We sell kinetic jewellery at craft fairs and want a finger ring that makes its own light. The wearer bends a finger, and a small lamp on the ring flashes.

1. Quantity is 20 a year, each fitted to its wearer.
2. It is worn on the right index finger. The base fits the first segment, ring size 60 (ISO 8653). A second ring fits beyond the middle joint, size 52.
3. There is no cell, plug or charging. After months in a drawer the first bend must light the lamp like any other.
4. The lamp must flash on bending and again on straightening, and be seen in room light, at an ordinary movement of 70 degrees in half a second.
5. The finger must move freely from straight to a right angle. Working the lamp may take no more than 1 N at the second ring.
6. With the finger straight, the piece must fit within 65 mm along the finger, 42 mm across it and 42 mm in height.
7. On the side toward the middle finger, nothing may be thicker than 1.5 mm.
8. Mass is 15 g at most.
9. It must withstand 0.02 N m from the bending finger, 3 N sideways on the second ring, a 10 N pinch on the base ring, and a 10 N knock toward the finger on the end of the power unit.
10. It lies on skin and meets sweat. Metal on the skin must be a lead-free grade, and live parts must be covered.
11. The working parts should stay in view, since customers buy it for them.

A jewellery and model-making workshop will build it by hand. It cannot make moulds, and one person does all the joining at a bench.

**Design reasoning**

**What the finger can give**

1. **A geared motor as generator.** The motor is a 12 x 10 x 15 mm N20 type, 12 V at 10,000 rpm, which gives 1.2 mV a rpm. Driven directly, 70 degrees in 0.5 s is 23 rpm on average and about 37 at the peak, or 0.04 V. The speed has to be stepped up.

2. **A step-up of 7.7, and a converter for the rest.** The red lamp needs 1.8 V and two diodes add about 0.6 V, so gears alone would have to reach 2,000 rpm, a ratio near 54. At 1.6 N mm on the rotor that is 86 N mm at the lever, or 2.2 N at the front ring, over the 1 N limit. With 36:12 and 36:14 the ratio is 7.7. The rotor peaks near 280 rpm and gives 0.34 V. A converter that starts at 0.2 V (170 rpm) does the rest. One 3:1 stage would give only 0.13 V.

3. **Both strokes, nothing stored.** The motor's polarity reverses with the stroke. Two like oscillators sit back to back on the board, one for each sense. Each steps up 1:10 and feeds one alternating corner of a four-diode bridge. The lamp hangs between plus and minus.

**Getting it onto one side of a finger**

4. **The motor lies flat, on a bevel pair.** The hoops, 21 mm outside and sunk 0.6 mm into the frame, take 20.4 mm of the width. A motor pointing straight out adds 22.2 mm of can and shaft, 42.6 mm before any frame. A single spur stage of 7.7 would also need a wheel about 28 mm across. So a spur pair drives a crown wheel, and the motor shaft points at the crown's axis. The can stands almost upright, leaning 9 degrees forward.

5. **Only wire goes round the finger.** Two hoops of 1 mm wire, 19 mm inside, form the base. The front ring is 1.1 mm wire, 16.5 mm inside. Two staples tie the hoops on the palm side.

6. **The lever's axle sits behind the finger joint.** I take the joint to be 10 mm ahead of the axle; an axle level with it would put the frame beside the moving joint. The front ring is 39.5 mm from the axle. The ring's centre is also 4.1 mm above the axle, so a right-angle bend turns the lever acos(10/39.7) + atan(4.1/39.5) = 81 degrees, and the ring slides about 13 mm toward the fingertip. I size the circuit for 70 degrees at the lever and leave the lever 90.

**Keeping two small meshes in line**

7. **One milled carrier.** Bearings soldered onto bent wire would suit the look, but solder cannot place axles for meshes with 0.2 mm of backlash. One brass piece therefore holds the arbor's bearing, the crown pin's seat and the motor's bed, cheeks and stop, all cut in one set-up. The arbor lies inside the crown's rim, so an arm reaches round that rim to carry it.

8. **Spur pair, module 0.3, centres 7.35 mm.** Twelve teeth would be undercut, so the pinion is shifted by 0.5, which moves the centres out from 7.2 mm. At 20 N mm the tooth force is 20/5.5 = 3.6 N.

9. **Bevel pair, module 0.45.** The crown runs on a fixed 1.45 mm pin. The mesh pushes it back onto a brass washer, which also sets the mesh depth: 0.4 mm as a rule, 0.3 if tight, 0.5 if slack.

10. **Torque along the train.** The rated 20 N mm at the lever becomes 6.7 at the crown and 2.6 at the motor, before losses. The rotor's working figure is 1.6 N mm, or 12.3 at the lever, which leaves room for friction.

**A lever of thin wire**

11. **Three 1.2 mm rods.** They converge on the front ring. The middle rod and two struts turn down into a socket in the arbor, and each strut laps its rod by 4 mm, so the solder there works in shear. A 3 N side push gives 118 N mm at the arbor. Shared equally by three wires of 0.17 mm³ section modulus, that is 230 MPa. The sharing is not equal; I estimate up to 330 MPa, and a permanent set at about 4 N.

12. **The arbor's bearing is 2.1 mm long.** With 0.03 mm of play, the front ring can shake about 0.6 mm to either side.

**Making**

- Hoops, front ring, tie bars, stay, rods and struts: C260 brass wire, rolled, bent or cut. It is lead-free. Cut ends near the skin are chamfered 0.2 mm.
- Carrier: C260, milled from both sides, bores reamed 2 mm.
- Washer: C260 sheet, laser-cut in three thicknesses.
- Arbor: nickel silver, turned, which takes solder. Crown pin: stainless 316L, turned.
- Spur wheel: acetal, turned and hobbed. Crown collar: acetal, turned.
- Crown wheel and motor pinion: tough resin, printed, because a hob cannot cut straight bevel teeth and moulds are ruled out. Their bores are drilled afterwards.
- Converter board: FR4, 11.5 x 12 x 0.8 mm, with parts, not in the model yet, on the side away from the can.
- Bought: motor, four DO-41 Schottky diodes, 3 mm lamp, DIN 6799 clip, epoxy, solder, and 0.5 mm PTFE-insulated wire.

**Wiring**

The diodes and lamp are soldered lead to lead on the can's outer flat, over a cured 0.1 mm epoxy coat. The diodes are set in more epoxy; the lamp stands on its leads and on a block of clear epoxy, cast and filed to fit under it. The board is glued to the opposite flat. Five wires join it to the motor tags and the bridge. None crosses the moving joint.

**Assembly**

1. Solder the hoops into the carrier's grooves, with each seam in the middle of its groove, then the tie bars and the stay.
2. Solder the lever and front ring on a template. Wash and polish both frames before any plastic is near.
3. Build the circuit on the motor, gluing the clear block down before the lamp goes on. Spin the shaft both ways to see the lamp light, then coat the board, the bare leads, the beads and the tags, and run epoxy between the lamp and its block.
4. Glue on the pinion, then glue the can to its bed, against the stop.
5. Slide in the crown and washer and push the pin through dry. Choose the washer, glue the pin and press on the collar.
6. Press the spur wheel on the arbor, pass the arbor through its bearing and fit the clip.
7. Grease the teeth and pivots with PTFE grease.

For service, the clip releases the lever. The motor and circuit are glued, so a failed one means rebuilding the base.

**Check against the brief**

- Twenty a year, no moulds: met.
- Ring sizes 60 and 52: met, 19 and 16.5 mm inside.
- No cell: met. First bend lights the lamp: to be tested; nothing is stored, so it should be like any other.
- Flash on both strokes in room light: to be tested. For 70 degrees at the lever I estimate 0.035 mA on average at the stroke's fastest, so 0.035/20 x 5,000 = 9 mcd, a dim indicator. Seventy degrees at the finger turn the lever only about 60, which is dimmer still, and stay dark if slower than about 0.7 s. If it can't be seen, the gear ratio or the motor's volts per rpm must go up.
- Free movement to a right angle: to be tested. The lever needs 81 of its 90 degrees, but the ring slides 13 mm and may come near the tip of a short finger. It ends 29.5 + 13 = 42.5 mm past the joint; a finger too short for that needs shorter rods.
- 1 N at the second ring: 20/39.5 = 0.51 N at the rated torque; friction to be tested.
- Size, finger straight: met, about 56 x 38 x 37 mm.
- 1.5 mm between fingers: met, 1.1 mm at most.
- 15 g: met by estimate. The budget is 11 g, but adding up the pieces gives about 12.6 g, without the board's parts and the coat; to be weighed.
- 0.02 N m: to be tested on printed teeth.
- 3 N sideways: to be tested. The margin on the rods is thin, and the spur mesh's contact ratio falls to about 1.06. The rods must be hard-drawn, and thicker than 1.2 mm if they still take a set.
- 10 N pinch: to be tested; I estimate 10 MPa in the hoop solder. The wire is worse off: on one hoop alone the pinch bends it by 10 x 10/π = 32 N mm, which over 0.098 mm³ is about 325 MPa. The hoops need hard-drawn wire too, and the other hoop's share is to be worked out.
- 10 N knock: about 10 x 16/1.65 = 97 MPa in the carrier's neck, ignoring the stay. Half-hard stock should bear it; to be tested. The lamp stands 6 mm proud of the can, and its two 0.5 mm leads alone would bend if the knock landed there. A block of clear epoxy, 2.4 mm across and 2.5 mm along the lamp, therefore fills the gap beneath it. A knock square on the lamp puts about 10/(2.4 x 2.5) = 1.7 MPa in the block, and the can takes it, not the leads. Near the dome, 1.85 mm off the block's middle, it adds 10 x 1.85/2.5 = 7.4 MPa of bending, so the glue is to be tested there.
- Skin and sweat: lead-free brass and solder (Sn99.3Cu0.7) met. Live parts covered: met outside the motor by a coat of clear epoxy, which the model leaves out. With only the board coated, the outer sides of the diodes' leads and solder beads, the lamp's leads and the motor's tags would be bare. The coat goes over all of these once the lamp has lit both ways, thick enough not to run in past the tags to the brushes, and no ring is released without it. The pin's flange stands only 0.3 mm clear of the finger bore, so its nickel release is to be tested. The pin is turned from 316L, which is slower to cut, because the sulphur in 303 lets sweat draw nickel out of it. The can's front vents and unused M1.6 holes are still open to sweat and must be sealed.
- Working parts in view: met. Gears, motor and bridge face outward.

design.py (build123d, millimetres) builds the pieces and their assembly, and ends with product, the parts list, where each made piece names the folder of its shop programs. Its other words: bodies: what moves as one, the first standing still; joins: how the copies of a body hold; joints: a tree, each at 0 in the pose drawn; holds_by: the pair that keeps a setting, or hand, or load; lifted: off the floor for this move; couples: gears, screws, belts and cables; cables: drawn only; order: each copy with the way it comes from, and how far; show: about six seconds of the product at work; stands: false if it is held, hung or bolted down; yearly: how many are made in a year; spec: the ratings, loads, sizes and flows of such a product. Part 1 of 2:

FILE: design.py
"""Finger dynamo: bending the finger swings a brass lever, two gear stages spin a small motor
and a step-up converter and a diode bridge on the motor light an LED on both strokes."""

from math import acos, asin, atan, cos, degrees, hypot, pi, radians, sin, sqrt, tan

from build123d import *


# A depth is y: from the plane of the motor's axis, toward the finger.
FINGER_SLOPE = 39  # the finger's first segment, and the line through both axles
FINGER_BEND = 25
FINGER_RANGE = 90
MOTOR_ANGLE = 60
EDGE = 0.1  # lead-in on bores and ends
END_PLAY = 0.05
SOLDER_GAP = 0.05

# Spur stage, 36:12
PRESSURE_ANGLE = 20
SPUR_MODULE = 0.3
SPUR_TEETH = 36
PINION_TEETH = 12
PINION_SHIFT = 0.5  # against undercut
CENTRES = 7.35  # contact ratio 1.31; 1.2 with all play taken up, and 1.06 with 3 N sideways on the front ring as well
SPUR_D = 11.5  # long tips, for the contact ratio
PINION_D = 4.3  # short tips, which keep a land for the printer
SPUR_THINNING = 0.09
PINION_THINNING = 0.1  # with the wheel's, a backlash of 0.2 for the printed flanks
SPUR_BACK = -0.9
SPUR_WIDTH = 1.5
SPUR_BORE = 2.2  # reamed
HUB_D = 3.8
HUB_LENGTH = 0.9
HUB_TEETH = 10
HUB_ROOT_D = 3.2
FLUTE_D = 1.5  # the hub's idle teeth are left between milled flutes, as a hob has no run-out there
RECESS_D = 4.5  # its floor runs on the carrier's boss
PINION_TOP = -2.5
PINION_ROOT = 0.15  # deeper than standard, for the wheel's long tips and the printer
CROWN_BORE = 1.5  # drilled after printing
BORE_STOCK = 0.02  # by which it is printed smaller
CROWN_PLAY = 0.2  # under the collar; 0.3 with the thinnest washer and 0.1 with the thickest
COLLAR_D = 2.3
COLLAR_LENGTH = 0.9
COLLAR_BORE = 1.2  # 0.05 tight on the pin's tip

# Straight bevel stage, 36:14
BEVEL_MODULE = 0.45
CROWN_TEETH = 36
BEVEL_TEETH = 14
BEVEL_SHIFT = 0.2
# Printed teeth: 0.2 of backlash from heel to toe, so the mesh may sink 0.22 before it binds. The pinion's bore (0.025), the shaft's
# play (0.015), the can's flat (0.05), the crown's back (0.05) and the flanks (0.05) take 0.19 of that; the washer gives 0.1 more each way.
CROWN_THINNING = 0.12
BEVEL_THINNING = 0.08
BEVEL_RELIEF = 0.05  # off the tips of both
BEVEL_CLEARANCE = 0.25  # from tip to root, the same at heel and toe
CROWN_D = BEVEL_MODULE * CROWN_TEETH
CROWN_TOE = 4.4  # radius at which the teeth begin
CROWN_WEB = 2.2
CROWN_BACK = 4.5
DIMPLE_D = 1.4
DIMPLE_RADIUS = 3.3
DIMPLE_ANGLE = 280
DIMPLE_DEPTH = 0.1
BEVEL_TOE = 4.7  # from the crown's axis
BEVEL_HEEL = 8.5
BEVEL_BACK = 9
BEVEL_BORE = 1.05  # drilled after printing; it centres the pinion on the round of the shaft
BEVEL_KEY_D = 1.2  # the flatted bore ahead of it, which only drives
BEVEL_KEY_FLAT = 0.35  # from the axis; its square ledge stops against the end of the shaft's flat

# Axles
BEARING_REAMER = 2  # the arbor's bearing and the pin's seat
JOURNAL_D = 1.97
CUP_D = 3.4  # the spur wheel is pressed up to it; under the solder
CUP_LENGTH = 2.5
SOCKET_D = 2.7  # takes the feet of both struts and the middle rod
SOCKET_DEPTH = 2
KNURL_D = 2.28  # 0.08 tight in the spur wheel; its roots, at 2.08, stay above the journal
KNURL_RAMP = 0.3
GROOVE_D = 1.5  # for a DIN 6799 clip
GROOVE_WIDTH = 0.5
GROOVE_LAND = 0.8  # beyond the groove, as DIN 6799 asks
ARBOR_CHAMFER = 0.3  # clears the crown's teeth
CLIP_D = 4  # DIN 6799, size 1.5
CLIP_T = 0.4
CLIP_MOUTH = 1.28
CLIP_ANGLE = -45  # from u: the side from which it is pushed on, between the post and the crown's pinion
WASHER_D = 4  # the bevel thrust keeps the crown on it; it is the shim that sets the mesh's depth
WASHER_BORE = 1.7
WASHER_T = 0.4  # 0.3 eases a tight mesh and 0.5 closes a slack one; chosen with the motor in and the pin still dry
PIN_FLANGE_D = 3.4  # squares the pin against the carrier's back
PIN_FLANGE_T = 0.4
PIN_SEAT_D = 1.98
PIN_D = 1.45
PIN_TIP_D = 1.25

# Base ring: u runs along the finger toward the wrist, v up from the line of the axles
WIRE_D = 1
WIRE_END = 0.2  # chamfer on cut ends near the skin
BEND_R = 1.5
HOOP_BORE = 19  # ISO 8653 ring size 60
HOOP_US = (-6.3, 3.9)
FINGER_V = 4.1  # the finger's axis
SEAM_V = 3.6  # each hoop's ends meet here, in the middle of its groove in the carrier
SEAM_LAP = 3  # of each end in that groove
TIE_LEG = 3.6
TIE_REACH = 2.7  # from where a leg touches the hoop to the bar
TIE_ANGLE = 18  # round the hoop, each side of the bottom
STAY_D = 0.8
STAY_R = 1.2
STAY_V = 10.3
STAY_FOOT = (2.2, 1.6)  # before and behind the rear hoop
STAY_ZS = (2, 6.5)  # along the can, against the carrier's cheek

# Carrier, behind the gears and the motor
BOSS_D = 3.6  # round the arbor's bearing; the arm and its post are as wide
BOSS_FRONT = -1.4
ARM_FRONT = -0.7
ARM_BACK = 0.7
POST_U = -11.5
POST_R = 0.8
THROAT_U = -9.5  # clears the crown's rim and the clip
THROAT_D = 12
CHEEK_TOP = 4  # of the cheeks that centre the can, and of the stop for its face
CHEEK_GAP = 9
CHEEK_T = 0.8
CHEEK_SPAN = (14, 16.5)  # from the crown's axis
CHEEK_R = 0.4
STOP_T = 1
NECK_WIDTH = 4.4
NECK_R = 1.6
PLATE_T = 1.5
LOBE_U = 1.8  # the plate's corner beside the pin
SEAT_U = 5.1  # the plate's end, beyond the rear hoop
SEAT_VS = (2, SEAM_V + SEAM_LAP)
PLATE_R = 1
SEAT_D = 1.5  # the round grooves in which the hoops lie
SEAT_DEPTH = 0.6
CHANNEL = (3, 0.1)  # holds the epoxy; the can's flat lies on the bare bed each side of it
CHANNEL_START = 11  # from the crown's axis

# Lever: along it, up, and depth
ROD_D = 1.2
LEVER_RISE = 14
LEVER_DEPTH = -7.6  # where the three feet turn down into the arbor
FOOT_RADIUS = 0.71  # the feet stand round the arbor's axis
FOOT_ANGLES = {"middle": -10, "upper": 110, "lower": 230}
UPPER_HEEL = (6.1, 5, -5.3)
LOWER_HEEL = (8, -5.2, -4.7)
TIP_HEIGHTS = {"upper": 1.5, "middle": 0.1, "lower": -1.2}
LAP = 4  # of each strut behind its rod
RING_CROSSING = 1.25  # from the ring's wire to the rods that lie across it
TIP_OVER = 0.7  # past the ring
RING_D = 1.1
RING_BORE = 16.5  # ISO 8653 ring size 52
RING_REACH = 39.5
RING_SEAM = -63  # inside the tip's solder
# Solder joints, as drops: from, to, and the radius near each end
TIP_SOLDER = [((39.2, 3, 6.7), (39.2, -2.6, 8.1), (1.8, 1.6)), ((39, -0.2, 7.3), (39.4, -3.8, 12), (1.5, 0.8))]
UPPER_SOLDER = [((5.2, 5.1, -5.3), (8.6, 4.7, -4), (1.1, 0.9)), ((6.2, 5, -4.6), (10.9, 4.5, -2.8), (0.8, 0.8))]
LOWER_SOLDER = [((6.9, -5.3, -5.1), (12, -4.7, -3), (1.1, 0.9)), ((8.2, -5.2, -3.9), (12.8, -4.6, -2), (0.8, 0.8))]
HUB_SOLDER = [((-0.2, -0.4, -7.1), (3.9, -2.9, -5.9), (1.2, 0.9)), ((0.2, -0.1, -6.9), (0, 0, -4.5), (1.5, 1.2))]

# Motor, N20 size: z runs from the front face to the rear, x across the round sides
MOTOR_FACE = 9.8  # from the crown's axis
CAN_D = 12
CAN_FLATS = 10
CAN_LENGTH = 14.2
MOTOR_LENGTH = 15
CAN_EDGE = 0.65
MOUNT_PITCH = 9
MOUNT_THREAD = 1.6  # M1.6, unused
VENT = (1.3, 0.6)
VENT_PITCH = 7.8
STOP = (0.4, 1.2, 0.7)  # dents that stop the magnets
STOP_Z = 2.4
STOP_ANGLES = (25, 155, 205, 335)
STAKE = (0.4, 1.6, 0.4)  # dents that hold the end cap, in line with those
STAKE_Z = 12.4
SHAFT_D = 1
SHAFT_OUT = 7.2
SHAFT_FLAT = 0.3  # from the axis
SHAFT_FLAT_LENGTH = 4
MOTOR_BOSS_D = 4
MOTOR_BOSS_LENGTH = 0.7
# The motor's inside and rear
CAN_WALL = 0.5
BEARING_D = 3
BEARING_BORE = 1.03
FRONT_BEARING_END = 1.2
REAR_BEARING_Z = (13.6, 15.2)
CAP_EDGE = 0.4
CAP_BOSS_D = 5
CAP_BOSS_END = 15.8
CAP_SKIRT_Z = 11.6
CAP_ROOM = (8, 6)
MAGNET_BORE = 8.4
MAGNET_ARC = 100
MAGNET_Z = (2.8, 10.8)
POLES = 3
CORE_D = 8
CORE_SHOE = 0.6
CORE_HUB_D = 2.4
CORE_ARM = 1.8
CORE_SLOT = 1.4
CORE_Z = (3.6, 9.6)
COIL_RADII = (1.4, 3.3)
COIL_BUILD = 1.15
COMMUTATOR_D = 2.4
COMMUTATOR_FLANGE = (3.6, 0.4)
COMMUTATOR_Z = (10.8, 13.3)
COMMUTATOR_SLIT = 0.2
SPACER = (2.2, 0.25)
BRUSH_T = 0.1
BRUSH_Z = (12, 13)
TAG_X = 4.1
TAG = (0.2, 1.4)
TAG_END = 16.4

# Circuit, soldered lead to lead, in the motor's coordinates
COAT = 0.1  # epoxy, cured on the can before the circuit is laid on it
BEDDING_T = 0.8  # with the second coat, in which the diodes are set
BEDDING_X = (-4.6, 6.6)
BEDDING_Z = 3.2
BEDDING_EDGE = -2  # round the can's shoulder
BEDDING_R = 1.5
DIODE_D = 2.5  # DO-41
DIODE_LENGTH = 4.6
DIODE_EDGE = 0.25
LEAD_D = 0.75
LEAD_R = 0.6
LEAD_IN = 2  # in the epoxy
DECK = -(CAN_FLATS + DIODE_D) / 2 - COAT  # a diode that lies on the first coat
# Each diode: its middle, and the way from anode to cathode
DIODES = {"left": ((-3, DECK, 10), (-0.1, 0, -1)),
          "front": ((1.1, DECK, 6.4), (-1, 0, 0)),
          "right": ((5.4, -5.3, 9.6), (0.2, 0.1, -1)),
          "rear": ((1.3, DECK, 13.5), (-1, 0, 0))}
LED_AT = (1.2, -9.2, 9.6)
LED_D = 3  # T-1
LED_LENGTH = 4.6
LED_FLANGE = (3.5, 0.9)
LED_PITCH = 2.54
LED_LEAD_D = 0.5
LED_LEAD_IN = 0.8  # in the epoxy
# The post and the anvil, in which the leads end inside the clear dome
LED_FRAME = {"anode": ((-1.4, 0.4), (-1.1, 0.4), (-0.4, 1.4), (-0.7, 2.6), (-1.1, 2.6), (-1.1, 1.2)),
             "cathode": ((1.1, 0.4), (1.4, 0.4), (1.1, 1.2), (1.1, 2.7), (-0.4, 2.7), (0, 1.5))}
LED_FRAME_T = 0.4
FILLING = (2.4, 2.5)  # the epoxy block under the lamp, across it and along it; it stops short of the rear diode
# Each lead, as cropped and formed: its straight run, and the corners after it
LEADS = {"left anode": (1.4,), "left cathode": (2.4,),
         "front anode": (0.9, (5.1, -5.1, 4.6)), "front cathode": (1.6,),
         "right anode": (1,), "right cathode": (1.2, (5.9, -5, 4.5)),
         "rear anode": (1.5,), "rear cathode": (1.2,),
         "LED anode": (1.2, (-3, -7.9, 6.3), (-3.4, -6.9, 5.2)),
         "LED cathode": (0.9, (3.6, -9, 8.9), (5.3, -8.1, 11.3), (4.9, -7, 13))}
# The converter's board, on the can's far flat, and its five insulated wires
BOARD = (11.5, 12, 0.8)
BOARD_R = 1
BOARD_Z = 13  # its middle
BOARD_HOLE_D = 0.5
BOARD_HOLE_Y = 4.3  # from its middle; beyond the end cap, so no copper lies on the can
STAGE_PITCH = 5.2  # of its two oscillators
STAGE_HOLES = 2.2  # from each one's input to its output
BOARD_HOLES = {"left tag": (STAGE_PITCH + STAGE_HOLES) / 2, "rear bead": (STAGE_PITCH - STAGE_HOLES) / 2, "minus bead": 0,
               "right tag": (STAGE_HOLES - STAGE_PITCH) / 2, "front bead": -(STAGE_PITCH + STAGE_HOLES) / 2}
LINK_D = 0.5
LINK_Z = 16  # on the tags
# Each wire, from its tag or bead toward its hole
LINKS = {"left tag": ((-TAG_X, TAG[1] / 2, LINK_Z), (-4, 2.2, 16.5), (-3.8, 3.7, 17.1)),
         "rear bead": ((-2, -6.3, 14), (-1.2, -5.3, 15), (-0.7, -4, 15.6), (-0.6, -2.4, 16.1), (-1, 1, 16.7), (-1.4, 3.5, 17.2)),
         "minus bead": ((4.4, -6.4, 13.9), (3.5, -5.3, 15), (2.7, -3.9, 15.6), (1.7, -2.2, 16.2), (0.5, 1, 16.7), (0.1, 3.5, 17.2)),
         "right tag": ((TAG_X, TAG[1] / 2, LINK_Z), (3.2, 2, 16.5), (2.1, 3.6, 17)),
         "front bead": ((6.3, -3.5, 3.4), (6.8, -1.5, 4.1), (6.5, 0.6, 6), (6, 2.2, 9), (6.1, 1.9, 12.3), (5.8, 2.2, 15.1), (4.6, 3.3, 16.7))}
PLUS_BEAD = ((-2.7, -7, 7.3), (-3.8, -6.2, 3.7), (0.9, 1.2))
MINUS_BEAD = ((3.9, -6.8, 13.7), (6.7, -5.8, 12.5), (0.9, 0.7))
REAR_BEAD = ((-1.3, -6.5, 13.5), (-4.5, -6.1, 13.4), (0.7, 1))
FRONT_BEAD = ((5.1, -5.6, 5.4), (6.3, -3.4, 3.3), (1, 0.8))

# Worked out
HOOP_R = (HOOP_BORE + WIRE_D) / 2
RING_R = (RING_BORE + RING_D) / 2
PLATE_FRONT = CROWN_BACK + WASHER_T
CARRIER_BACK = PLATE_FRONT + PLATE_T
BED_DEPTH = CAN_FLATS / 2
BED_ANGLE = MOTOR_ANGLE + FINGER_SLOPE - 90  # of the motor's axis, from v
FINGER_DEPTH = CARRIER_BACK - SEAT_DEPTH + WIRE_D / 2 + HOOP_R
CROWN_CONE = degrees(atan(CROWN_TEETH / BEVEL_TEETH))
CONE_LENGTH = BEVEL_MODULE * hypot(CROWN_TEETH, BEVEL_TEETH) / 2
SPUR_RATIO = SPUR_TEETH / PINION_TEETH
BEVEL_RATIO = CROWN_TEETH / BEVEL_TEETH
PINION_TURN = 180 - FINGER_SLOPE + 180 / PINION_TEETH  # a tooth points at the spur wheel
HUB_TOP = SPUR_BACK - SPUR_WIDTH - HUB_LENGTH
RECESS_DEPTH = SPUR_BACK - BOSS_FRONT + END_PLAY
ARBOR_TOP = HUB_TOP - CUP_LENGTH
KNURL_END = BOSS_FRONT - END_PLAY
CLIP_BACK = ARM_BACK + END_PLAY + CLIP_T
ARBOR_END = CLIP_BACK + GROOVE_LAND
COLLAR_SEAT = PINION_TOP - CROWN_PLAY
BEVEL_LEDGE = MOTOR_FACE - SHAFT_OUT + SHAFT_FLAT_LENGTH
HOOP_SEAM = degrees(asin((FINGER_V - SEAM_V) / HOOP_R)) - 90  # round the hoop, from its bottom

# Places
FACING = Rot(90, 0, 0)  # a piece's z points away from the finger
CROWN_AT = Pos(0, 0, CROWN_D / 2)
BASE = CROWN_AT * Rot(0, FINGER_SLOPE, 0)
SPUR_AT = Pos((BASE * Pos(-CENTRES, 0, 0)).position)
MOTOR_AXIS = CROWN_AT * Rot(0, 90 - MOTOR_ANGLE, 0)
MOTOR = MOTOR_AXIS * Pos(0, 0, MOTOR_FACE)
BOARD_AT = MOTOR * Plane((0, CAN_FLATS / 2, BOARD_Z), x_dir=(-1, 0, 0), z_dir=(0, 1, 0)).location
LEVER = SPUR_AT * Rot(0, LEVER_RISE, 0) * Rot(0, 0, 180) * FACING
RING = SPUR_AT * Rot(0, FINGER_SLOPE - FINGER_BEND, 0) * Pos(-RING_REACH, FINGER_DEPTH, FINGER_V) * Rot(0, 90, 0) * Rot(0, 0, RING_SEAM)


def polar(radius, angle):
    return radius * cos(angle), radius * sin(angle)


def on_hoop(v, d):
    """Depth of a wire that lies across the outside of the hoops at height v."""
    return FINGER_DEPTH - sqrt((HOOP_R + (WIRE_D + d) / 2) ** 2 - (FINGER_V - v) ** 2)


def by_motor(x, y, z):
    """A point of the motor, in the base ring's coordinates."""
    return (BASE.inverse() * MOTOR * Pos(x, y, z)).position


def on_bed(across, along):
    """A point of the carrier's plate, from across and along the motor's axis."""
    return tuple(Vector(across, along).rotate(Axis.Z, BED_ANGLE))[:2]


# Shapes that several pieces share

def bent_wire(corners, d, radius, end=0):
    with BuildPart() as wire:
        with BuildLine() as path:
            if len(corners) > 2:
                FilletPolyline(*corners, radius=radius)
            else:
                Line(*corners)
        with BuildSketch(Plane(corners[0], z_dir=Vector(corners[1]) - Vector(corners[0]))) as section:
            Circle(d / 2)
        sweep(section.sketch, path.wire())
        if end:
            chamfer([face.edge() for face in wire.faces().filter_by(GeomType.PLANE)], end)
    return wire.part


def hoop(radius, d):
    with BuildPart() as ring:
        with BuildSketch(Plane.XZ):
            with Locations((radius, 0)):
                Circle(d / 2)
        revolve(axis=Axis.Z)
    return ring.part


def rod_length(ends):
    return round((ends[1] - ends[0]).length, 1)


def rod(ends):
    with BuildPart() as piece:
        with BuildSketch():
            Circle(ROD_D / 2)
        extrude(amount=rod_length(ends))
    return piece.part


def laid(ends):
    """Where a rod lies in the lever."""
    return Plane(ends[0], z_dir=ends[1] - ends[0]).location


def rounded(corners):
    """An outline through corners of (x, y, radius)."""
    with BuildSketch() as outline:
        Polygon(*[corner[:2] for corner in corners], align=None)
        for x, y, radius in corners:
            fillet(outline.vertices().sort_by_distance((x, y, 0))[0], radius)
    return outline.sketch


def turned(steps, bore=0):
    """A stepped round piece; steps are (diameter, depth from, depth to)."""
    with BuildPart() as piece:
        for d, front, back in steps:
            with BuildSketch(Plane.XY.offset(-back)):
                Circle(d / 2)
                if bore:
                    Circle(bore / 2, mode=Mode.SUBTRACT)
            extrude(amount=back - front)
    return piece.part


def rims(piece, d, depth):
    return [e for e in piece.edges().filter_by(GeomType.CIRCLE) if abs(2 * e.radius - d) < 1e-6 and abs(e.arc_center.Z + depth) < 1e-6]


def tooth_gap(module, teeth, shift, thinner=0, deeper=0):
    """The gap between two involute teeth, on +X, with a round root."""
    alpha = radians(PRESSURE_ANGLE)
    pitch = module * teeth / 2
    base = pitch * cos(alpha)
    width = module * (pi / 2 - 2 * shift * tan(alpha)) + thinner
    low, high = pitch + (shift - 1) * module - deeper, pitch + (shift + 1.2) * module
    start = max(low, base)
    flank = []
    for k in range(7):
        r = start + (high - start) * k / 6
        roll = acos(base / r)
        flank.append(polar(r, width / pitch / 2 + tan(roll) - roll - tan(alpha) + alpha))
    (x0, y0), (x1, y1) = [size * low / start for size in flank[0]], flank[-1]
    with BuildSketch() as gap:
        with BuildLine():
            for side in (1, -1):
                Spline(*[(x, side * y) for x, y in flank])
                if low < base:
                    Line((x0, side * y0), (flank[0][0], side * flank[0][1]))
            ThreePointArc((x0, y0), (low - module / 4, 0), (x0, -y0))
            Polyline((x1, y1), (high + module, 0), (x1, -y1))
        make_face()
    return gap.sketch


def toothed(d, teeth, shift, thinner=0, deeper=0):
    """A spur gear's outline, with a gap on +X."""
    gap = tooth_gap(SPUR_MODULE, teeth, shift, thinner, deeper)
    with BuildSketch() as outline:
        Circle(d / 2)
        with PolarLocations(0, teeth):
            add(gap, mode=Mode.SUBTRACT)
    return outline.sketch


def bevel_gap(teeth, cone, shift, thinner):
    """One gap of a bevel gear about -Z with its apex at the origin, by Tredgold's back cone."""
    back_teeth = teeth / cos(radians(cone))
    along = Vector(sin(radians(cone)), 0, -cos(radians(cone)))
    outward = Vector(cos(radians(cone)), 0, sin(radians(cone)))
    sections = []
    for size in (0.4, 1.2):
        module = BEVEL_MODULE * size
        centre = along * CONE_LENGTH * size - outward * module * back_teeth / 2
        deeper = BEVEL_CLEARANCE - BEVEL_RELIEF - module / 4
        sections.append(Plane(centre, x_dir=outward, z_dir=along) * tooth_gap(module, back_teeth, shift, thinner, deeper))
    with BuildPart() as gap:
        loft(sections, ruled=True)
    return gap.part


def tip_slope(cone, shift):
    return tan(radians(cone) + atan(BEVEL_MODULE * (1 + shift) / CONE_LENGTH))


def drop(start, end, radii):
    """A drop of solder that tapers from one radius to the other."""
    way = Vector(end) - Vector(start)
    along = Plane(start, z_dir=way)
    turns = [pi * k / 12 for k in range(1, 12)]
    flank = [(sin(t) * sqrt(1 + cos(t) ** 2 / 2) * (radii[0] + (radii[1] - radii[0]) * sin(t / 2) ** 2), way.length * sin(t / 2) ** 2) for t in turns]
    with BuildPart() as bead:
        with BuildSketch(Plane(start, x_dir=along.x_dir, z_dir=-along.y_dir)) as outline:
            with BuildLine():
                Spline((0, 0), *flank, (0, way.length))
                Line((0, 0), (0, way.length))
            make_face()
        revolve(outline.sketch, Axis(start, way))
    return bead.part


def solder(drops, wetted, *filled):
    """A joint's solder, round the pieces that it wets and in the holes that it fills."""
    with BuildPart() as joint:
        for sizes in drops:
            add(drop(*sizes))
        for hole in filled:
            add(hole)
        for piece in wetted:
            add(piece, mode=Mode.SUBTRACT)
    return joint.part.solids().sort_by(SortBy.VOLUME)[-1]


# Gears: so small a lot pays for no moulds. The spur wheel is hobbed from acetal, and the two that no hob can cut are printed
# in tough resin at 0.025 mm layers. Teeth and pivots run in PTFE grease.

def make_spur_wheel():
    wheel = toothed(SPUR_D, SPUR_TEETH, 0, SPUR_THINNING)
    with BuildPart() as gear:
        extrude(wheel, amount=SPUR_WIDTH)
        with BuildSketch(Plane.XY.offset(SPUR_WIDTH)):
            Circle(HUB_D / 2)
            with PolarLocations((HUB_ROOT_D + FLUTE_D) / 2, HUB_TEETH):
                Circle(FLUTE_D / 2, mode=Mode.SUBTRACT)
        extrude(amount=HUB_LENGTH)
        with BuildSketch():
            Circle(RECESS_D / 2)
        extrude(amount=RECESS_DEPTH, mode=Mode.SUBTRACT)
        Hole(SPUR_BORE / 2)
        chamfer(rims(gear, SPUR_BORE, HUB_TOP - SPUR_BACK), EDGE)
    return gear.part


def make_crown_wheel():  # one piece with its spur pinion
    slope = tip_slope(CROWN_CONE, -BEVEL_SHIFT)
    gap = bevel_gap(CROWN_TEETH, CROWN_CONE, -BEVEL_SHIFT, CROWN_THINNING)
    pinion = toothed(PINION_D, PINION_TEETH, PINION_SHIFT, PINION_THINNING, PINION_ROOT)
    with BuildPart() as gear:
        with BuildSketch(Plane.XZ):
            Polygon((0, -CROWN_BACK), (CROWN_D / 2, -CROWN_BACK), *[(r, -r / slope - BEVEL_RELIEF) for r in (CROWN_D / 2, CROWN_TOE)],
                    (CROWN_TOE - BEVEL_MODULE / 2, -CROWN_WEB), (0, -CROWN_WEB), align=None)
        revolve(axis=Axis.Z)
        with PolarLocations(0, CROWN_TEETH):
            add(gap, mode=Mode.SUBTRACT)
        extrude(Pos(0, 0, -CROWN_WEB) * Rot(0, 0, PINION_TURN - MOTOR_ANGLE) * pinion, amount=CROWN_WEB - PINION_TOP)
        with BuildSketch(Plane.XY.offset(-CROWN_WEB)):
            with PolarLocations(DIMPLE_RADIUS, 1, DIMPLE_ANGLE - MOTOR_ANGLE):
                Circle(DIMPLE_D / 2)
        extrude(amount=-DIMPLE_DEPTH, mode=Mode.SUBTRACT)
        Hole((CROWN_BORE - BORE_STOCK) / 2)
        chamfer(rims(gear, CROWN_BORE - BORE_STOCK, CROWN_BACK), 2 * EDGE)
    return gear.part


def make_motor_pinion():
    slope = tip_slope(90 - CROWN_CONE, BEVEL_SHIFT)
    gap = bevel_gap(BEVEL_TEETH, 90 - CROWN_CONE, BEVEL_SHIFT, BEVEL_THINNING)
    with BuildPart() as gear:
        with BuildSketch(Plane.XZ):
            Polygon((0, -BEVEL_BACK), (BEVEL_HEEL * slope - 2 * BEVEL_MODULE, -BEVEL_BACK),
                    *[(z * slope - BEVEL_RELIEF, -z) for z in (BEVEL_HEEL, BEVEL_TOE)], (0, -BEVEL_TOE), align=None)
        revolve(axis=Axis.Z)
        with PolarLocations(0, BEVEL_TEETH, 180 / BEVEL_TEETH):
            add(gap, mode=Mode.SUBTRACT)
        with BuildSketch(Plane.XY.offset(-BEVEL_BACK)):
            Circle((BEVEL_BORE - BORE_STOCK) / 2)
        extrude(amount=BEVEL_BACK - BEVEL_LEDGE, mode=Mode.SUBTRACT)
        with BuildSketch(Plane.XY.offset(-BEVEL_LEDGE)):
            Circle(BEVEL_KEY_D / 2)
            split(bisect_by=Plane.YZ.offset(-BEVEL_KEY_FLAT))
        extrude(amount=BEVEL_LEDGE - BEVEL_TOE, mode=Mode.SUBTRACT)
        chamfer(rims(gear, BEVEL_BORE - BORE_STOCK, BEVEL_BACK), EDGE)
    return gear.part


# Axles: steps of (diameter, depth from, depth to)

ARBOR = [(CUP_D, ARBOR_TOP, HUB_TOP), (KNURL_D, HUB_TOP, KNURL_END), (JOURNAL_D, KNURL_END, ARBOR_END)]
GROOVE = (GROOVE_D, CLIP_BACK - GROOVE_WIDTH, CLIP_BACK)
# The pin goes in from behind, so its depths run the other way
PIN = [(PIN_FLANGE_D, -CARRIER_BACK - PIN_FLANGE_T, -CARRIER_BACK), (PIN_SEAT_D, -CARRIER_BACK, -PLATE_FRONT - END_PLAY),
       (PIN_D, -PLATE_FRONT - END_PLAY, -COLLAR_SEAT), (PIN_TIP_D, -COLLAR_SEAT, COLLAR_LENGTH - COLLAR_SEAT)]
COLLAR = [(COLLAR_D, COLLAR_SEAT - COLLAR_LENGTH, COLLAR_SEAT)]


def make_arbor():
    with BuildPart() as arbor:
        add(turned(ARBOR))
        with BuildSketch(Plane.XZ):
            Polygon((KNURL_D / 2, KNURL_RAMP - KNURL_END), (JOURNAL_D / 2, -KNURL_END), (KNURL_D / 2, -KNURL_END), align=None)
        revolve(axis=Axis.Z, mode=Mode.SUBTRACT)
        add(turned([(KNURL_D, *GROOVE[1:])], GROOVE_D), mode=Mode.SUBTRACT)
        with Locations((0, 0, -ARBOR_TOP)):
            Hole(SOCKET_D / 2, SOCKET_DEPTH)
        chamfer(rims(arbor, SOCKET_D, ARBOR_TOP), EDGE)
        chamfer(rims(arbor, JOURNAL_D, ARBOR_END), ARBOR_CHAMFER)
    return arbor.part


def make_clip():  # an E-clip, drawn without its three lobes
    with BuildPart() as clip:
        with BuildSketch():
            Circle(CLIP_D / 2)
            Circle(GROOVE_D / 2, mode=Mode.SUBTRACT)
            Rectangle(CLIP_MOUTH, CLIP_D, align=(Align.CENTER, Align.MAX), mode=Mode.SUBTRACT)
        extrude(amount=CLIP_T)
    return clip.part


def make_crown_pin():
    with BuildPart() as pin:
        add(turned(PIN))
        chamfer([rim for d, _, end in PIN[1::2] for rim in rims(pin, d, end)], EDGE)
    return pin.part


def make_crown_collar():  # pressed on up to the pin's shoulder
    with BuildPart() as collar:
        add(turned(COLLAR, COLLAR_BORE))
        chamfer(rims(collar, COLLAR_BORE, COLLAR_SEAT), EDGE)
    return collar.part


def make_thrust_washer():
    with BuildPart() as washer:
        with BuildSketch():
            Circle(WASHER_D / 2)
            Circle(WASHER_BORE / 2, mode=Mode.SUBTRACT)
        extrude(amount=WASHER_T)
    return washer.part


# Base ring and carrier

def tie_corners():
    half = (HOOP_US[1] - HOOP_US[0]) / 2 - WIRE_D
    return [(-half, TIE_REACH - TIE_LEG, -HOOP_R), (-half, TIE_REACH, -HOOP_R), (half, TIE_REACH, -HOOP_R), (half, TIE_REACH - TIE_LEG, -HOOP_R)]


def plate_corners():
    """The carrier's outline in u and v, anticlockwise, with the radius of each corner."""
    low, high = SEAT_VS
    neck, ear = NECK_WIDTH / 2, CHEEK_GAP / 2 + CHEEK_T

    def side(way):
        root = (high - way * neck * sin(radians(BED_ANGLE))) / cos(radians(BED_ANGLE))
        return [(*on_bed(way * neck, along), NECK_R) for along in (root, CHEEK_SPAN[0])] + [(*on_bed(way * ear, along), CHEEK_R) for along in CHEEK_SPAN]
    return [(POST_U, -BOSS_D / 2, POST_R), (LOBE_U, -BOSS_D / 2, 2 * PLATE_R), (SEAT_U, low, PLATE_R), (SEAT_U, high, PLATE_R),
            *side(1), *side(-1)[::-1], (HOOP_US[0] - PLATE_R, high, PLATE_R), (POST_U, BOSS_D / 2 + POST_R, POST_R)]


def stay_corners():
    foot = [Vector(u, on_hoop(STAY_V, STAY_D), STAY_V) for u in (HOOP_US[1] - STAY_FOOT[0], HOOP_US[1] + STAY_FOOT[1])]
    return foot + [by_motor((CHEEK_GAP + STAY_D) / 2 + CHEEK_T, CHEEK_TOP + STAY_D / 2, z) for z in STAY_ZS]


def make_base_hoop():
    return hoop(HOOP_R, WIRE_D)


def make_tie_bar():
    return bent_wire(tie_corners(), WIRE_D, BEND_R, WIRE_END)


def make_carrier():  # one piece holds the arbor, the crown's pin and the motor to one another
    outline = rounded(plate_corners())
    with BuildSketch() as guides:
        with Locations(Rot(0, 0, BED_ANGLE) * Pos(0, MOTOR_FACE)):
            Rectangle(CAN_D, STOP_T, align=(Align.CENTER, Align.MAX))
        with Locations(*[Rot(0, 0, BED_ANGLE) * Pos(way * (CHEEK_GAP / 2 + CHEEK_T), sum(CHEEK_SPAN) / 2) for way in (1, -1)]):
            Rectangle(2 * CHEEK_T, CAN_FLATS / 2)
        add(outline, mode=Mode.INTERSECT)
    with BuildSketch() as post:
        with Locations((POST_U, 0)):
            Rectangle(-CENTRES - POST_U, BOSS_D, align=(Align.MIN, Align.CENTER))
        fillet(post.vertices().group_by(Axis.X)[0], POST_R)
        with Locations((-CENTRES, 0)):
            Circle(BOSS_D / 2)
    with BuildPart() as carrier:
        extrude(Pos(0, 0, -CARRIER_BACK) * outline, amount=PLATE_T)
        with BuildSketch(Plane.XY.offset(-BED_DEPTH)):
            with Locations(Rot(0, 0, BED_ANGLE) * Pos(0, MOTOR_FACE)):
                Rectangle(CAN_D, CAN_LENGTH, align=(Align.CENTER, Align.MIN))
        extrude(amount=BED_DEPTH - PLATE_FRONT, mode=Mode.SUBTRACT)
        with BuildSketch(Plane.XY.offset(-BED_DEPTH)):
            with Locations(Rot(0, 0, BED_ANGLE + 90) * Pos(CHANNEL_START, 0)):
                SlotOverall(CAN_LENGTH, CHANNEL[0], align=(Align.MIN, Align.CENTER))
        extrude(amount=-CHANNEL[1], mode=Mode.SUBTRACT)
        extrude(Pos(0, 0, -BED_DEPTH) * guides.sketch, amount=BED_DEPTH - CHEEK_TOP)
        extrude(Pos(0, 0, -PLATE_FRONT) * post.sketch, amount=PLATE_FRONT - ARM_FRONT)
        with BuildSketch(Plane.XY.offset(-PLATE_FRONT)):
            with Locations((THROAT_U + THROAT_D / 2, 0)):
                Circle(THROAT_D / 2)
        extrude(amount=PLATE_FRONT - ARM_BACK, mode=Mode.SUBTRACT)
        add(Pos(-CENTRES, 0) * turned([(BOSS_D, BOSS_FRONT, ARM_FRONT)]))
        with Locations((-CENTRES, 0, -BOSS_FRONT)):
            Hole(BEARING_REAMER / 2, ARM_BACK - BOSS_FRONT)
        with Locations((0, 0, -PLATE_FRONT)):
            Hole(BEARING_REAMER / 2)
        chamfer(rims(carrier, BEARING_REAMER, BOSS_FRONT) + rims(carrier, BEARING_REAMER, CARRIER_BACK), EDGE)
        with Locations(*[Pos(u, FINGER_V, -FINGER_DEPTH) * Rot(0, 90, 0) for u in HOOP_US]):
            Torus(HOOP_R + (WIRE_D - SEAT_D) / 2, SEAT_D / 2, mode=Mode.SUBTRACT)
    return carrier.part


def make_motor_stay():
    return bent_wire(stay_corners(), STAY_D, STAY_R, WIRE_END)


# Lever

def make_front_ring():
    return hoop(RING_R, RING_D)


def tip(name, start):
    """The far end of a rod that runs from start across the outside of the front ring."""
    height = TIP_HEIGHTS[name]
    crossing = Vector(RING_REACH, height, FINGER_DEPTH - sqrt((RING_R + RING_CROSSING) ** 2 - (FINGER_V - height) ** 2))
    return crossing + (crossing - start).normalized() * TIP_OVER


def foot(name):
    """A wire's end on the floor of the arbor's socket."""
    return [Vector(*polar(FOOT_RADIUS, radians(FOOT_ANGLES[name])), depth) for depth in (ARBOR_TOP + SOCKET_DEPTH, LEVER_DEPTH)]


def strut(name, ends):
    """From the arbor out to a rod's heel, and on behind the rod."""
    way = (ends[1] - ends[0]).normalized()
    knee = ends[0] + way.cross(Vector(0, 0, 1)).cross(way).normalized() * (ROD_D + SOLDER_GAP)
    return foot(name) + [knee, knee + way * LAP]


UPPER_ROD = (Vector(UPPER_HEEL), tip("upper", Vector(UPPER_HEEL)))
LOWER_ROD = (Vector(LOWER_HEEL), tip("lower", Vector(LOWER_HEEL)))
MIDDLE_ROD = foot("middle") + [tip("middle", foot("middle")[1])]
UPPER_STRUT = strut("upper", UPPER_ROD)
LOWER_STRUT = strut("lower", LOWER_ROD)


def make_upper_rod():
    return rod(UPPER_ROD)


def make_middle_rod():
    return bent_wire(MIDDLE_ROD, ROD_D, BEND_R, EDGE)


def make_lower_rod():
    return rod(LOWER_ROD)


def make_upper_strut():
    return bent_wire(UPPER_STRUT, ROD_D, BEND_R, EDGE)


def make_lower_strut():
    return bent_wire(LOWER_STRUT, ROD_D, BEND_R, EDGE)


def make_tip_solder():  # filed back where the finger lies
    finger = turned([(RING_BORE + 2 * EDGE, -RING_R, RING_R)])
    rods = [laid(UPPER_ROD) * make_upper_rod(), make_middle_rod(), laid(LOWER_ROD) * make_lower_rod()]
    return solder(TIP_SOLDER, rods + [LEVER.inverse() * RING * piece for piece in (make_front_ring(), finger)])


def make_upper_solder():
    return solder(UPPER_SOLDER, [laid(UPPER_ROD) * make_upper_rod(), make_upper_strut()])


def make_lower_solder():
    return solder(LOWER_SOLDER, [laid(LOWER_ROD) * make_lower_rod(), make_lower_strut()])


def make_hub_solder():
    place = LEVER.inverse() * SPUR_AT * FACING
    socket = place * turned([(SOCKET_D, ARBOR_TOP, ARBOR_TOP + SOCKET_DEPTH)])
    return solder(HUB_SOLDER, [place * make_arbor(), make_middle_rod(), make_upper_strut(), make_lower_strut()], socket)


# Motor: one bought unit; its windings are drawn as blocks and its commutator as one piece

def can_outline(inset=0, corner=0):
    with BuildSketch() as outline:
        Circle(CAN_D / 2 - inset)
        Rectangle(2 * CAN_D, CAN_FLATS - 2 * inset, mode=Mode.INTERSECT)
        if corner:
            fillet(outline.vertices(), corner)
    return outline.sketch


def sleeve(d, bore, z0, z1):
    """A round part of the motor, from z0 to z1."""
    return turned([(d, -z1, -z0)], bore)


def make_motor_can():
    with BuildPart() as can:
        extrude(can_outline(), amount=CAN_LENGTH)
        fillet(can.edges().filter_by(Axis.Z), 2 * CAN_EDGE)
        fillet(can.edges().group_by(Axis.Z)[0], CAN_EDGE)
        extrude(Pos(0, 0, CAN_WALL) * can_outline(CAN_WALL), amount=CAN_LENGTH, mode=Mode.SUBTRACT)
        with BuildSketch():
            Circle(BEARING_D / 2)
            with GridLocations(MOUNT_PITCH, 0, 2, 1):
                Circle(MOUNT_THREAD / 2)
            with GridLocations(0, VENT_PITCH, 1, 2):
                SlotOverall(*VENT)
        extrude(amount=CAN_WALL, mode=Mode.SUBTRACT)
        for dent, z in ((STOP, STOP_Z), (STAKE, STAKE_Z)):
            with Locations(*[Rot(0, 0, angle) * Pos(CAN_D / 2, 0, z) for angle in STOP_ANGLES]):
                Box(*dent, mode=Mode.SUBTRACT)
    return can.part


def make_motor_front_bearing():
    return turned([(BEARING_D, -FRONT_BEARING_END, 0), (MOTOR_BOSS_D, 0, MOTOR_BOSS_LENGTH)], BEARING_BORE)


def make_motor_rear_bearing():
    return sleeve(BEARING_D, BEARING_BORE, *REAR_BEARING_Z)


def make_motor_magnet():
    with BuildPart() as magnet:
        with BuildSketch(Plane.XZ.rotated((0, 0, -MAGNET_ARC / 2))):
            with Locations((MAGNET_BORE / 2, MAGNET_Z[0])):
                Rectangle((CAN_D - MAGNET_BORE) / 2 - CAN_WALL, MAGNET_Z[1] - MAGNET_Z[0], align=Align.MIN)
        revolve(axis=Axis.Z, revolution_arc=MAGNET_ARC)
    return magnet.part


def make_motor_cap():
    with BuildPart() as cap:
        extrude(Pos(0, 0, CAN_LENGTH) * can_outline(), amount=MOTOR_LENGTH - CAN_LENGTH)
        fillet(cap.edges().filter_by(Axis.Z), 2 * CAN_EDGE)
        fillet(cap.edges().group_by(Axis.Z)[-1], CAP_EDGE)
        extrude(Pos(0, 0, CAP_SKIRT_Z) * can_outline(CAN_WALL), amount=CAN_LENGTH - CAP_SKIRT_Z)
        add(sleeve(CAP_BOSS_D, 0, MOTOR_LENGTH, CAP_BOSS_END))
        with BuildSketch(Plane.XY.offset(CAP_SKIRT_Z)):
            Rectangle(*CAP_ROOM)
        extrude(amount=REAR_BEARING_Z[0] - CAP_SKIRT_Z, mode=Mode.SUBTRACT)
        add(sleeve(BEARING_D, 0, *REAR_BEARING_Z), mode=Mode.SUBTRACT)
        with BuildSketch(Plane.XY.offset(BRUSH_Z[0])):
            with GridLocations(2 * TAG_X, 0, 2, 1):
                Rectangle(*TAG)
        extrude(amount=TAG_END, mode=Mode.SUBTRACT)
    return cap.part


def make_motor_brush():
    root = TAG_X - TAG[0] / 2
    lean = degrees(asin(COMMUTATOR_D / 2 / root))
    with BuildPart() as brush:
        with BuildSketch(Plane.XY.offset(BRUSH_Z[0])):
            with Locations((TAG_X, 0)):
                Rectangle(*TAG)
        extrude(amount=TAG_END - BRUSH_Z[0])
        with BuildSketch(Plane.XY.offset(BRUSH_Z[0])):
            with Locations(Pos(root, 0) * Rot(0, 0, -lean)):
                Rectangle(root + COMMUTATOR_D / 4, BRUSH_T, align=(Align.MAX, Align.MIN))
            with Locations((root, 0)):
                Rectangle(TAG[0], BRUSH_T, align=Align.MIN)
        extrude(amount=BRUSH_Z[1] - BRUSH_Z[0])
    return brush.part


def make_motor_shaft():
    with BuildPart() as shaft:
        add(sleeve(SHAFT_D, 0, -SHAFT_OUT, REAR_BEARING_Z[1] - 2 * EDGE))
        chamfer(shaft.edges().filter_by(GeomType.CIRCLE), EDGE)
        with BuildSketch(Plane.XY.offset(-SHAFT_OUT)):
            with Locations((0, -SHAFT_FLAT)):
                Rectangle(SHAFT_D, SHAFT_D, align=(Align.CENTER, Align.MAX))
        extrude(amount=SHAFT_FLAT_LENGTH, mode=Mode.SUBTRACT)
    return shaft.part


def make_motor_core():
    with BuildPart() as core:
        with BuildSketch(Plane.XY.offset(CORE_Z[0])):
            Circle(CORE_D / 2)
            Circle(CORE_D / 2 - CORE_SHOE, mode=Mode.SUBTRACT)
            with PolarLocations(CORE_D / 2, POLES, 180 / POLES):
                Rectangle(4 * CORE_SHOE, CORE_SLOT, mode=Mode.SUBTRACT)
            with PolarLocations(0, POLES):
                Rectangle((CORE_D - CORE_SHOE) / 2, CORE_ARM, align=(Align.MIN, Align.CENTER))
            Circle(CORE_HUB_D / 2)
            Circle(SHAFT_D / 2, mode=Mode.SUBTRACT)
        extrude(amount=CORE_Z[1] - CORE_Z[0])
    return core.part


def make_motor_coil():
    stack = CORE_Z[1] - CORE_Z[0]
    with BuildPart() as coil:
        with BuildSketch(Plane.YZ.offset(COIL_RADII[0])):
            with Locations((0, sum(CORE_Z) / 2)):
                RectangleRounded(CORE_ARM + 2 * COIL_BUILD, stack + 2 * COIL_BUILD, COIL_BUILD)
                Rectangle(CORE_ARM, stack, mode=Mode.SUBTRACT)
        extrude(amount=COIL_RADII[1] - COIL_RADII[0])
        add(sleeve(2 * COIL_RADII[1] + EDGE, 0, 0, CAN_LENGTH), mode=Mode.INTERSECT)
    return coil.part


def make_motor_commutator():
    with BuildPart() as commutator:
        with BuildSketch(Plane.XY.offset(COMMUTATOR_Z[0])):
            Circle(COMMUTATOR_D / 2)
            with PolarLocations(COMMUTATOR_D / 2, POLES):
                Rectangle(2 * COMMUTATOR_SLIT, COMMUTATOR_SLIT, mode=Mode.SUBTRACT)
        extrude(amount=COMMUTATOR_Z[1] - COMMUTATOR_Z[0])
        add(sleeve(COMMUTATOR_FLANGE[0], 0, COMMUTATOR_Z[0], COMMUTATOR_Z[0] + COMMUTATOR_FLANGE[1]))
        Hole(SHAFT_D / 2, MOTOR_LENGTH)
    return commutator.part


def make_motor_washer():
    return sleeve(SPACER[0], SHAFT_D, 0, SPACER[1])


# Circuit

def make_diode():
    with BuildPart() as diode:
        Cylinder(DIODE_D / 2, DIODE_LENGTH)
        fillet(diode.edges().filter_by(GeomType.CIRCLE), DIODE_EDGE)
        with Locations(*diode.faces().filter_by(GeomType.PLANE)):
            Hole(LEAD_D / 2, LEAD_IN)
    return diode.part


def diode_at(name):
    middle, way = DIODES[name]
    return Plane(middle, z_dir=way).location


def lead(diode, pole):
    straight, *onward = LEADS[f"{diode} {pole}"]
    way = 1 if pole == "cathode" else -1
    corners = [(diode_at(diode) * Pos(0, 0, way * (DIODE_LENGTH / 2 + run))).position for run in (-LEAD_IN, straight)]
    return bent_wire(corners + [Vector(p) for p in onward], LEAD_D, LEAD_R)


def make_left_anode():
    return lead("left", "anode")


def make_left_cathode():
    return lead("left", "cathode")


def make_front_anode():
    return lead("front", "anode")


def make_front_cathode():
    return lead("front", "cathode")


def make_right_anode():
    return lead("right", "anode")


def make_right_cathode():
    return lead("right", "cathode")


def make_rear_anode():
    return lead("rear", "anode")


def make_rear_cathode():
    return lead("rear", "cathode")


def led_frame(pole):
    with BuildPart() as frame:
        with BuildSketch(Plane.XZ):
            Polygon(*LED_FRAME[pole], align=None)
        extrude(amount=LED_FRAME_T / 2, both=True)
    return frame.part


def make_led():
    with BuildPart() as led:
        with BuildSketch():
            Circle(LED_D / 2)
        extrude(amount=LED_LENGTH - LED_D / 2)
        with Locations((0, 0, LED_LENGTH - LED_D / 2)):
            Sphere(LED_D / 2, arc_size1=0, align=(Align.CENTER, Align.CENTER, Align.MIN))
        with BuildSketch():
            Circle(LED_FLANGE[0] / 2)
        extrude(amount=LED_FLANGE[1])
        with BuildSketch():
            with GridLocations(LED_PITCH, 0, 2, 1):
                Circle(LED_LEAD_D / 2)
        extrude(amount=LED_LEAD_IN, mode=Mode.SUBTRACT)
        for pole in LED_FRAME:
            add(led_frame(pole), mode=Mode.SUBTRACT)
    return led.part


def led_lead(pole, side):
    straight, *onward = LEADS[f"LED {pole}"]
    corners = [Vector(LED_AT) + Vector(side * LED_PITCH / 2, 0, -run) for run in (-LED_LEAD_IN, straight)] + [Vector(p) for p in onward]
    with BuildPart() as leg:
        add(bent_wire(corners, LED_LEAD_D, LEAD_R))
        add(Pos(LED_AT) * led_frame(pole))
    return leg.part


def make_led_anode():
    return led_lead("anode", -1)


def make_led_cathode():
    return led_lead("cathode", 1)


def make_converter_board():  # bare; its parts stand 1.3 high on the side away from the can
    with BuildPart() as board:
        with BuildSketch():
            RectangleRounded(*BOARD[:2], BOARD_R)
            with Locations(*[(x, BOARD_HOLE_Y) for x in BOARD_HOLES.values()]):
                Circle(BOARD_HOLE_D / 2, mode=Mode.SUBTRACT)
        extrude(amount=BOARD[2])
    return board.part


def make_plus_bead():
    return solder([PLUS_BEAD], [make_left_cathode(), make_front_cathode(), make_led_anode()])

def make_minus_bead():
    return solder([MINUS_BEAD], [make_rear_anode(), make_right_anode(), make_led_cathode()])


def make_rear_bead():
    return solder([REAR_BEAD], [make_left_anode(), make_rear_cathode()])


def make_front_bead():
    return solder([FRONT_BEAD], [make_front_anode(), make_right_cathode()])


def make_bedding():  # clear epoxy under every diode, bare lead and bead
    left, right = BEDDING_X
    set_in = [diode_at(name) * make_diode() for name in DIODES] + [lead(name, pole) for name in DIODES for pole in ("anode", "cathode")]
    set_in += [drop(*bead) for bead in (PLUS_BEAD, MINUS_BEAD, REAR_BEAD, FRONT_BEAD)]
    with BuildPart() as bedding:
        with BuildSketch(Plane.XZ.offset(-BEDDING_EDGE)):
            with Locations((left, BEDDING_Z)):
                RectangleRounded(right - left, CAN_LENGTH - BEDDING_Z, BEDDING_R, align=Align.MIN)
        extrude(amount=CAN_D)
        extrude(can_outline(-BEDDING_T, 2 * CAN_EDGE + BEDDING_T), amount=MOTOR_LENGTH, mode=Mode.INTERSECT)
        extrude(can_outline(0, 2 * CAN_EDGE), amount=MOTOR_LENGTH, mode=Mode.SUBTRACT)
        for piece in set_in:
            add(piece, mode=Mode.SUBTRACT)
    return bedding.part.solids().sort_by(SortBy.VOLUME)[-1]


def make_lamp_filling():  # clear epoxy from the bedding up to the LED, so that a knock there reaches the can and not the leads
    x, y, z = LED_AT
    deck = CAN_FLATS / 2 + BEDDING_T
    with BuildPart() as filling:
        with Locations((x, -deck, z)):
            Box(FILLING[0], -y - LED_D / 4 - deck, FILLING[1], align=(Align.CENTER, Align.MAX, Align.MIN))
        add(Pos(LED_AT) * make_led(), mode=Mode.SUBTRACT)
    return filling.part


# Words for the product

def made(material, finish, *names):
    return {name: {"folder": name.lower().replace(" ", "_"), "material": material, "finish": finish} for name in names}


def bought(unit, material, finish, *names, **words):
    return {name: {"bought": unit, "material": material, "finish": finish, **words} for name in names}


def leaded(unit, name, leads, finish):
    return bought(unit, "epoxy", finish, name) | bought(unit, "copper", "tin", f"{leads} anode", f"{leads} cathode")


def copies(*names):
    return [name if name[-1].isdigit() else f"{name}-1" for name in names]


def joined(how, hub, *others):
    return [[*copies(hub, other), how] for other in others]


def put(*names, way=None, travel=10, **words):
    return {"put": copies(*names), **({"from": way, "travel": travel} if way else {}), **words}


def way_of(place, *way):
    return list((place * Pos(*way)).position - place.position)


def link(name):
    """An insulated wire, from a tag or a bead to its hole in the board."""
    path = [(MOTOR * Pos(point)).position for point in LINKS[name]] + [(BOARD_AT * Pos(BOARD_HOLES[name], BOARD_HOLE_Y)).position]
    ways = [(path[min(k + 1, len(path) - 1)] - path[max(k - 1, 0)]).normalized() for k in range(len(path))]
    return {"d": LINK_D, "finish": "light grey plastic", "through": [["base", list(at), list(way)] for at, way in zip(path, ways)]}


def stroke(end, seconds):
    return [{"light": True, "seconds": 0.05}, {"move": {"finger": end}, "seconds": seconds}, {"light": False, "seconds": 0.3}]


MOTOR_UNIT = "N20 brushed DC motor 12 x 10 x 15, 12 V 10000 rpm (1.2 mV/rpm, 100 ohm), 1 mm shaft with a flat, run as a generator"
DIODE_UNIT = "low-leakage Schottky diode SB1H100 DO-41, 100 V 1 A, 1 uA reverse"
SIDES = ("Left", "Front", "Right", "Rear")
STATOR = copies("Motor can", "Motor cap", "Motor front bearing", "Motor rear bearing", "Motor magnet-1", "Motor magnet-2", "Motor brush-1", "Motor brush-2")
ROTOR = copies("Motor shaft", "Motor core", "Motor coil-1", "Motor coil-2", "Motor coil-3", "Motor commutator", "Motor washer-1", "Motor washer-2")
RODS = ("Upper rod", "Middle rod", "Lower rod", "Upper strut", "Lower strut")
LEVER_SOLDER = ("Tip solder", "Upper solder", "Lower solder", "Hub solder")
BEADS = ("Plus bead", "Minus bead", "Rear bead", "Front bead")
FRONT, BEHIND = [0, -1, 0], [0, 1, 0]
ALONG_MOTOR = way_of(MOTOR, 0, 0, 1)
STRAIGHT, BENT = -FINGER_BEND, FINGER_RANGE - FINGER_BEND


if __name__ == "__main__":
    base_hoop, tie_bar, diode = make_base_hoop(), make_tie_bar(), make_diode()
    magnet, brush, coil, washer = make_motor_magnet(), make_motor_brush(), make_motor_coil(), make_motor_washer()
    assembly = Compound(children=[
        *[BASE * Pos(u, FINGER_DEPTH, FINGER_V) * Rot(0, 90, 0) * Rot(0, 0, HOOP_SEAM) * base_hoop for u in HOOP_US],  # Base hoop
        *[BASE * Pos(sum(HOOP_US) / 2, FINGER_DEPTH, FINGER_V) * Rot(0, 0, side) * Rot(-TIE_ANGLE, 0, 0) * tie_bar for side in (0, 180)],  # Tie bar
        BASE * FACING * make_carrier(),  # Carrier-1
        BASE * make_motor_stay(),  # Motor stay-1
        CROWN_AT * FACING * Pos(0, 0, -PLATE_FRONT) * make_thrust_washer(),  # Thrust washer-1
        CROWN_AT * Rot(-90, 0, 0) * make_crown_pin(),  # Crown pin-1
        CROWN_AT * FACING * make_crown_collar(),  # Crown collar-1
        CROWN_AT * FACING * Rot(0, 0, MOTOR_ANGLE) * make_crown_wheel(),  # Crown wheel-1
        SPUR_AT * FACING * Pos(0, 0, -SPUR_BACK) * Rot(0, 0, -FINGER_SLOPE) * make_spur_wheel(),  # Spur wheel-1
        SPUR_AT * FACING * make_arbor(),  # Arbor-1
        SPUR_AT * FACING * Pos(0, 0, -CLIP_BACK) * Rot(0, 0, CLIP_ANGLE - 90 - FINGER_SLOPE) * make_clip(),  # Clip-1
        LEVER * laid(UPPER_ROD) * make_upper_rod(),  # Upper rod-1
        LEVER * make_middle_rod(),  # Middle rod-1
        LEVER * laid(LOWER_ROD) * make_lower_rod(),  # Lower rod-1
        LEVER * make_upper_strut(),  # Upper strut-1
        LEVER * make_lower_strut(),  # Lower strut-1
        RING * make_front_ring(),  # Front ring-1
        LEVER * make_tip_solder(),  # Tip solder-1
        LEVER * make_upper_solder(),  # Upper solder-1
        LEVER * make_lower_solder(),  # Lower solder-1
        LEVER * make_hub_solder(),  # Hub solder-1
        MOTOR_AXIS * Rot(180, 0, 0) * Rot(0, 0, -90) * make_motor_pinion(),  # Motor pinion-1
        MOTOR * make_motor_can(),  # Motor can-1
        MOTOR * make_motor_cap(),  # Motor cap-1
        MOTOR * make_motor_front_bearing(),  # Motor front bearing-1
        MOTOR * make_motor_rear_bearing(),  # Motor rear bearing-1
        *[MOTOR * Rot(0, 0, angle) * magnet for angle in (0, 180)],  # Motor magnet
        *[MOTOR * Rot(0, 0, angle) * brush for angle in (0, 180)],  # Motor brush
        MOTOR * make_motor_shaft(),  # Motor shaft-1
        MOTOR * make_motor_core(),  # Motor core-1
        *[MOTOR * Rot(0, 0, 360 * k / POLES) * coil for k in range(POLES)],  # Motor coil
        MOTOR * make_motor_commutator(),  # Motor commutator-1
        *[MOTOR * Pos(0, 0, z) * washer for z in (FRONT_BEARING_END + END_PLAY, COMMUTATOR_Z[1])],  # Motor washer
        MOTOR * make_bedding(),  # Bedding-1
        MOTOR * diode_at("left") * diode,  # Left diode-1
        MOTOR * make_left_anode(),  # Left anode-1
        MOTOR * make_left_cathode(),  # Left cathode-1
        MOTOR * diode_at("front") * diode,  # Front diode-1
        MOTOR * make_front_anode(),  # Front anode-1
        MOTOR * make_front_cathode(),  # Front cathode-1
        MOTOR * diode_at("right") * diode,  # Right diode-1
        MOTOR * make_right_anode(),  # Right anode-1
        MOTOR * make_right_cathode(),  # Right cathode-1
        MOTOR * diode_at("rear") * diode,  # Rear diode-1
        MOTOR * make_rear_anode(),  # Rear anode-1
        MOTOR * make_rear_cathode(),  # Rear cathode-1
        MOTOR * Pos(LED_AT) * make_led(),  # LED-1
        MOTOR * make_led_anode(),  # LED anode-1
        MOTOR * make_led_cathode(),  # LED cathode-1
        BOARD_AT * make_converter_board(),  # Converter board-1
        MOTOR * make_plus_bead(),  # Plus bead-1
        MOTOR * make_minus_bead(),  # Minus bead-1
        MOTOR * make_rear_bead(),  # Rear bead-1
        MOTOR * make_front_bead(),  # Front bead-1
        MOTOR * make_lamp_filling(),  # Lamp filling-1
    ])

product = {
    "name": "Finger dynamo ring",
    "yearly": 20,  # craft work, made to the wearer's finger
    "pieces": {
        # Lead-free brass, since it lies on skin
        **made("brass C260", "brass", "Base hoop", "Tie bar", "Carrier", "Motor stay", "Front ring", *RODS, "Thrust washer"),
        **made("nickel silver", "nickel", "Arbor"),
        **made("stainless steel 316L", "stainless steel", "Crown pin"),  # not 303, whose sulphur lets sweat draw nickel out
        **made("acetal (POM)", "#ece8e6 plastic", "Spur wheel"),
        **made("acetal (POM)", "#dedb9a plastic", "Crown collar"),
        **made("resin", "#dedb9a plastic", "Crown wheel"),
        **made("resin", "#ece8e6 plastic", "Motor pinion"),
        **made("FR4", "black plastic", "Converter board"),
        **bought("DIN6799 1.5", "stainless spring steel 301", "stainless steel", "Clip"),
        **bought(MOTOR_UNIT, "steel DC01", "zinc steel", "Motor can", grams=2.1),
        **bought(MOTOR_UNIT, "PA6", "black plastic", "Motor cap", grams=0.25),
        **bought(MOTOR_UNIT, "sintered bronze", "bronze", "Motor front bearing", "Motor rear bearing", grams=0.08),
        **bought(MOTOR_UNIT, "bonded neodymium", "dark grey plastic", "Motor magnet", grams=0.4),
        **bought(MOTOR_UNIT, "phosphor bronze", "tin", "Motor brush", grams=0.01),
        **bought(MOTOR_UNIT, "stainless steel 420", "stainless steel", "Motor shaft", grams=0.13),
        **bought(MOTOR_UNIT, "electrical steel M400-50A", "steel", "Motor core", grams=0.95),
        **bought(MOTOR_UNIT, "copper", "copper", "Motor coil", grams=0.15),
        **bought(MOTOR_UNIT, "copper", "copper", "Motor commutator", grams=0.04),
        **bought(MOTOR_UNIT, "PTFE", "white plastic", "Motor washer", grams=0.002),
        **leaded(f"{DIODE_UNIT} (D1)", "Left diode", "Left", "black plastic"),
        **leaded(f"{DIODE_UNIT} (D2)", "Front diode", "Front", "black plastic"),
        **leaded(f"{DIODE_UNIT} (D3)", "Right diode", "Right", "black plastic"),
        **leaded(f"{DIODE_UNIT} (D4)", "Rear diode", "Rear", "black plastic"),
        **leaded("LED 3 mm red AlInGaP, water-clear, 1.8 V, 5000 mcd at 20 mA", "LED", "LED", "clear"),
        # Bought as wire and as resin, and drawn as the joints that they make
        **bought("lead-free solder wire Sn99.3Cu0.7, flux-cored", "solder", "tin", *LEVER_SOLDER, *BEADS),
        **bought("clear two-part epoxy adhesive", "epoxy", "clear", "Bedding", "Lamp filling"),
    },
    "bodies": {
        "base": copies("Base hoop"),
        "lever": copies("Arbor", "Spur wheel", "Clip", *RODS, "Front ring", *LEVER_SOLDER),
        "crown": copies("Crown wheel"),
        "rotor": ROTOR + copies("Motor pinion"),
    },
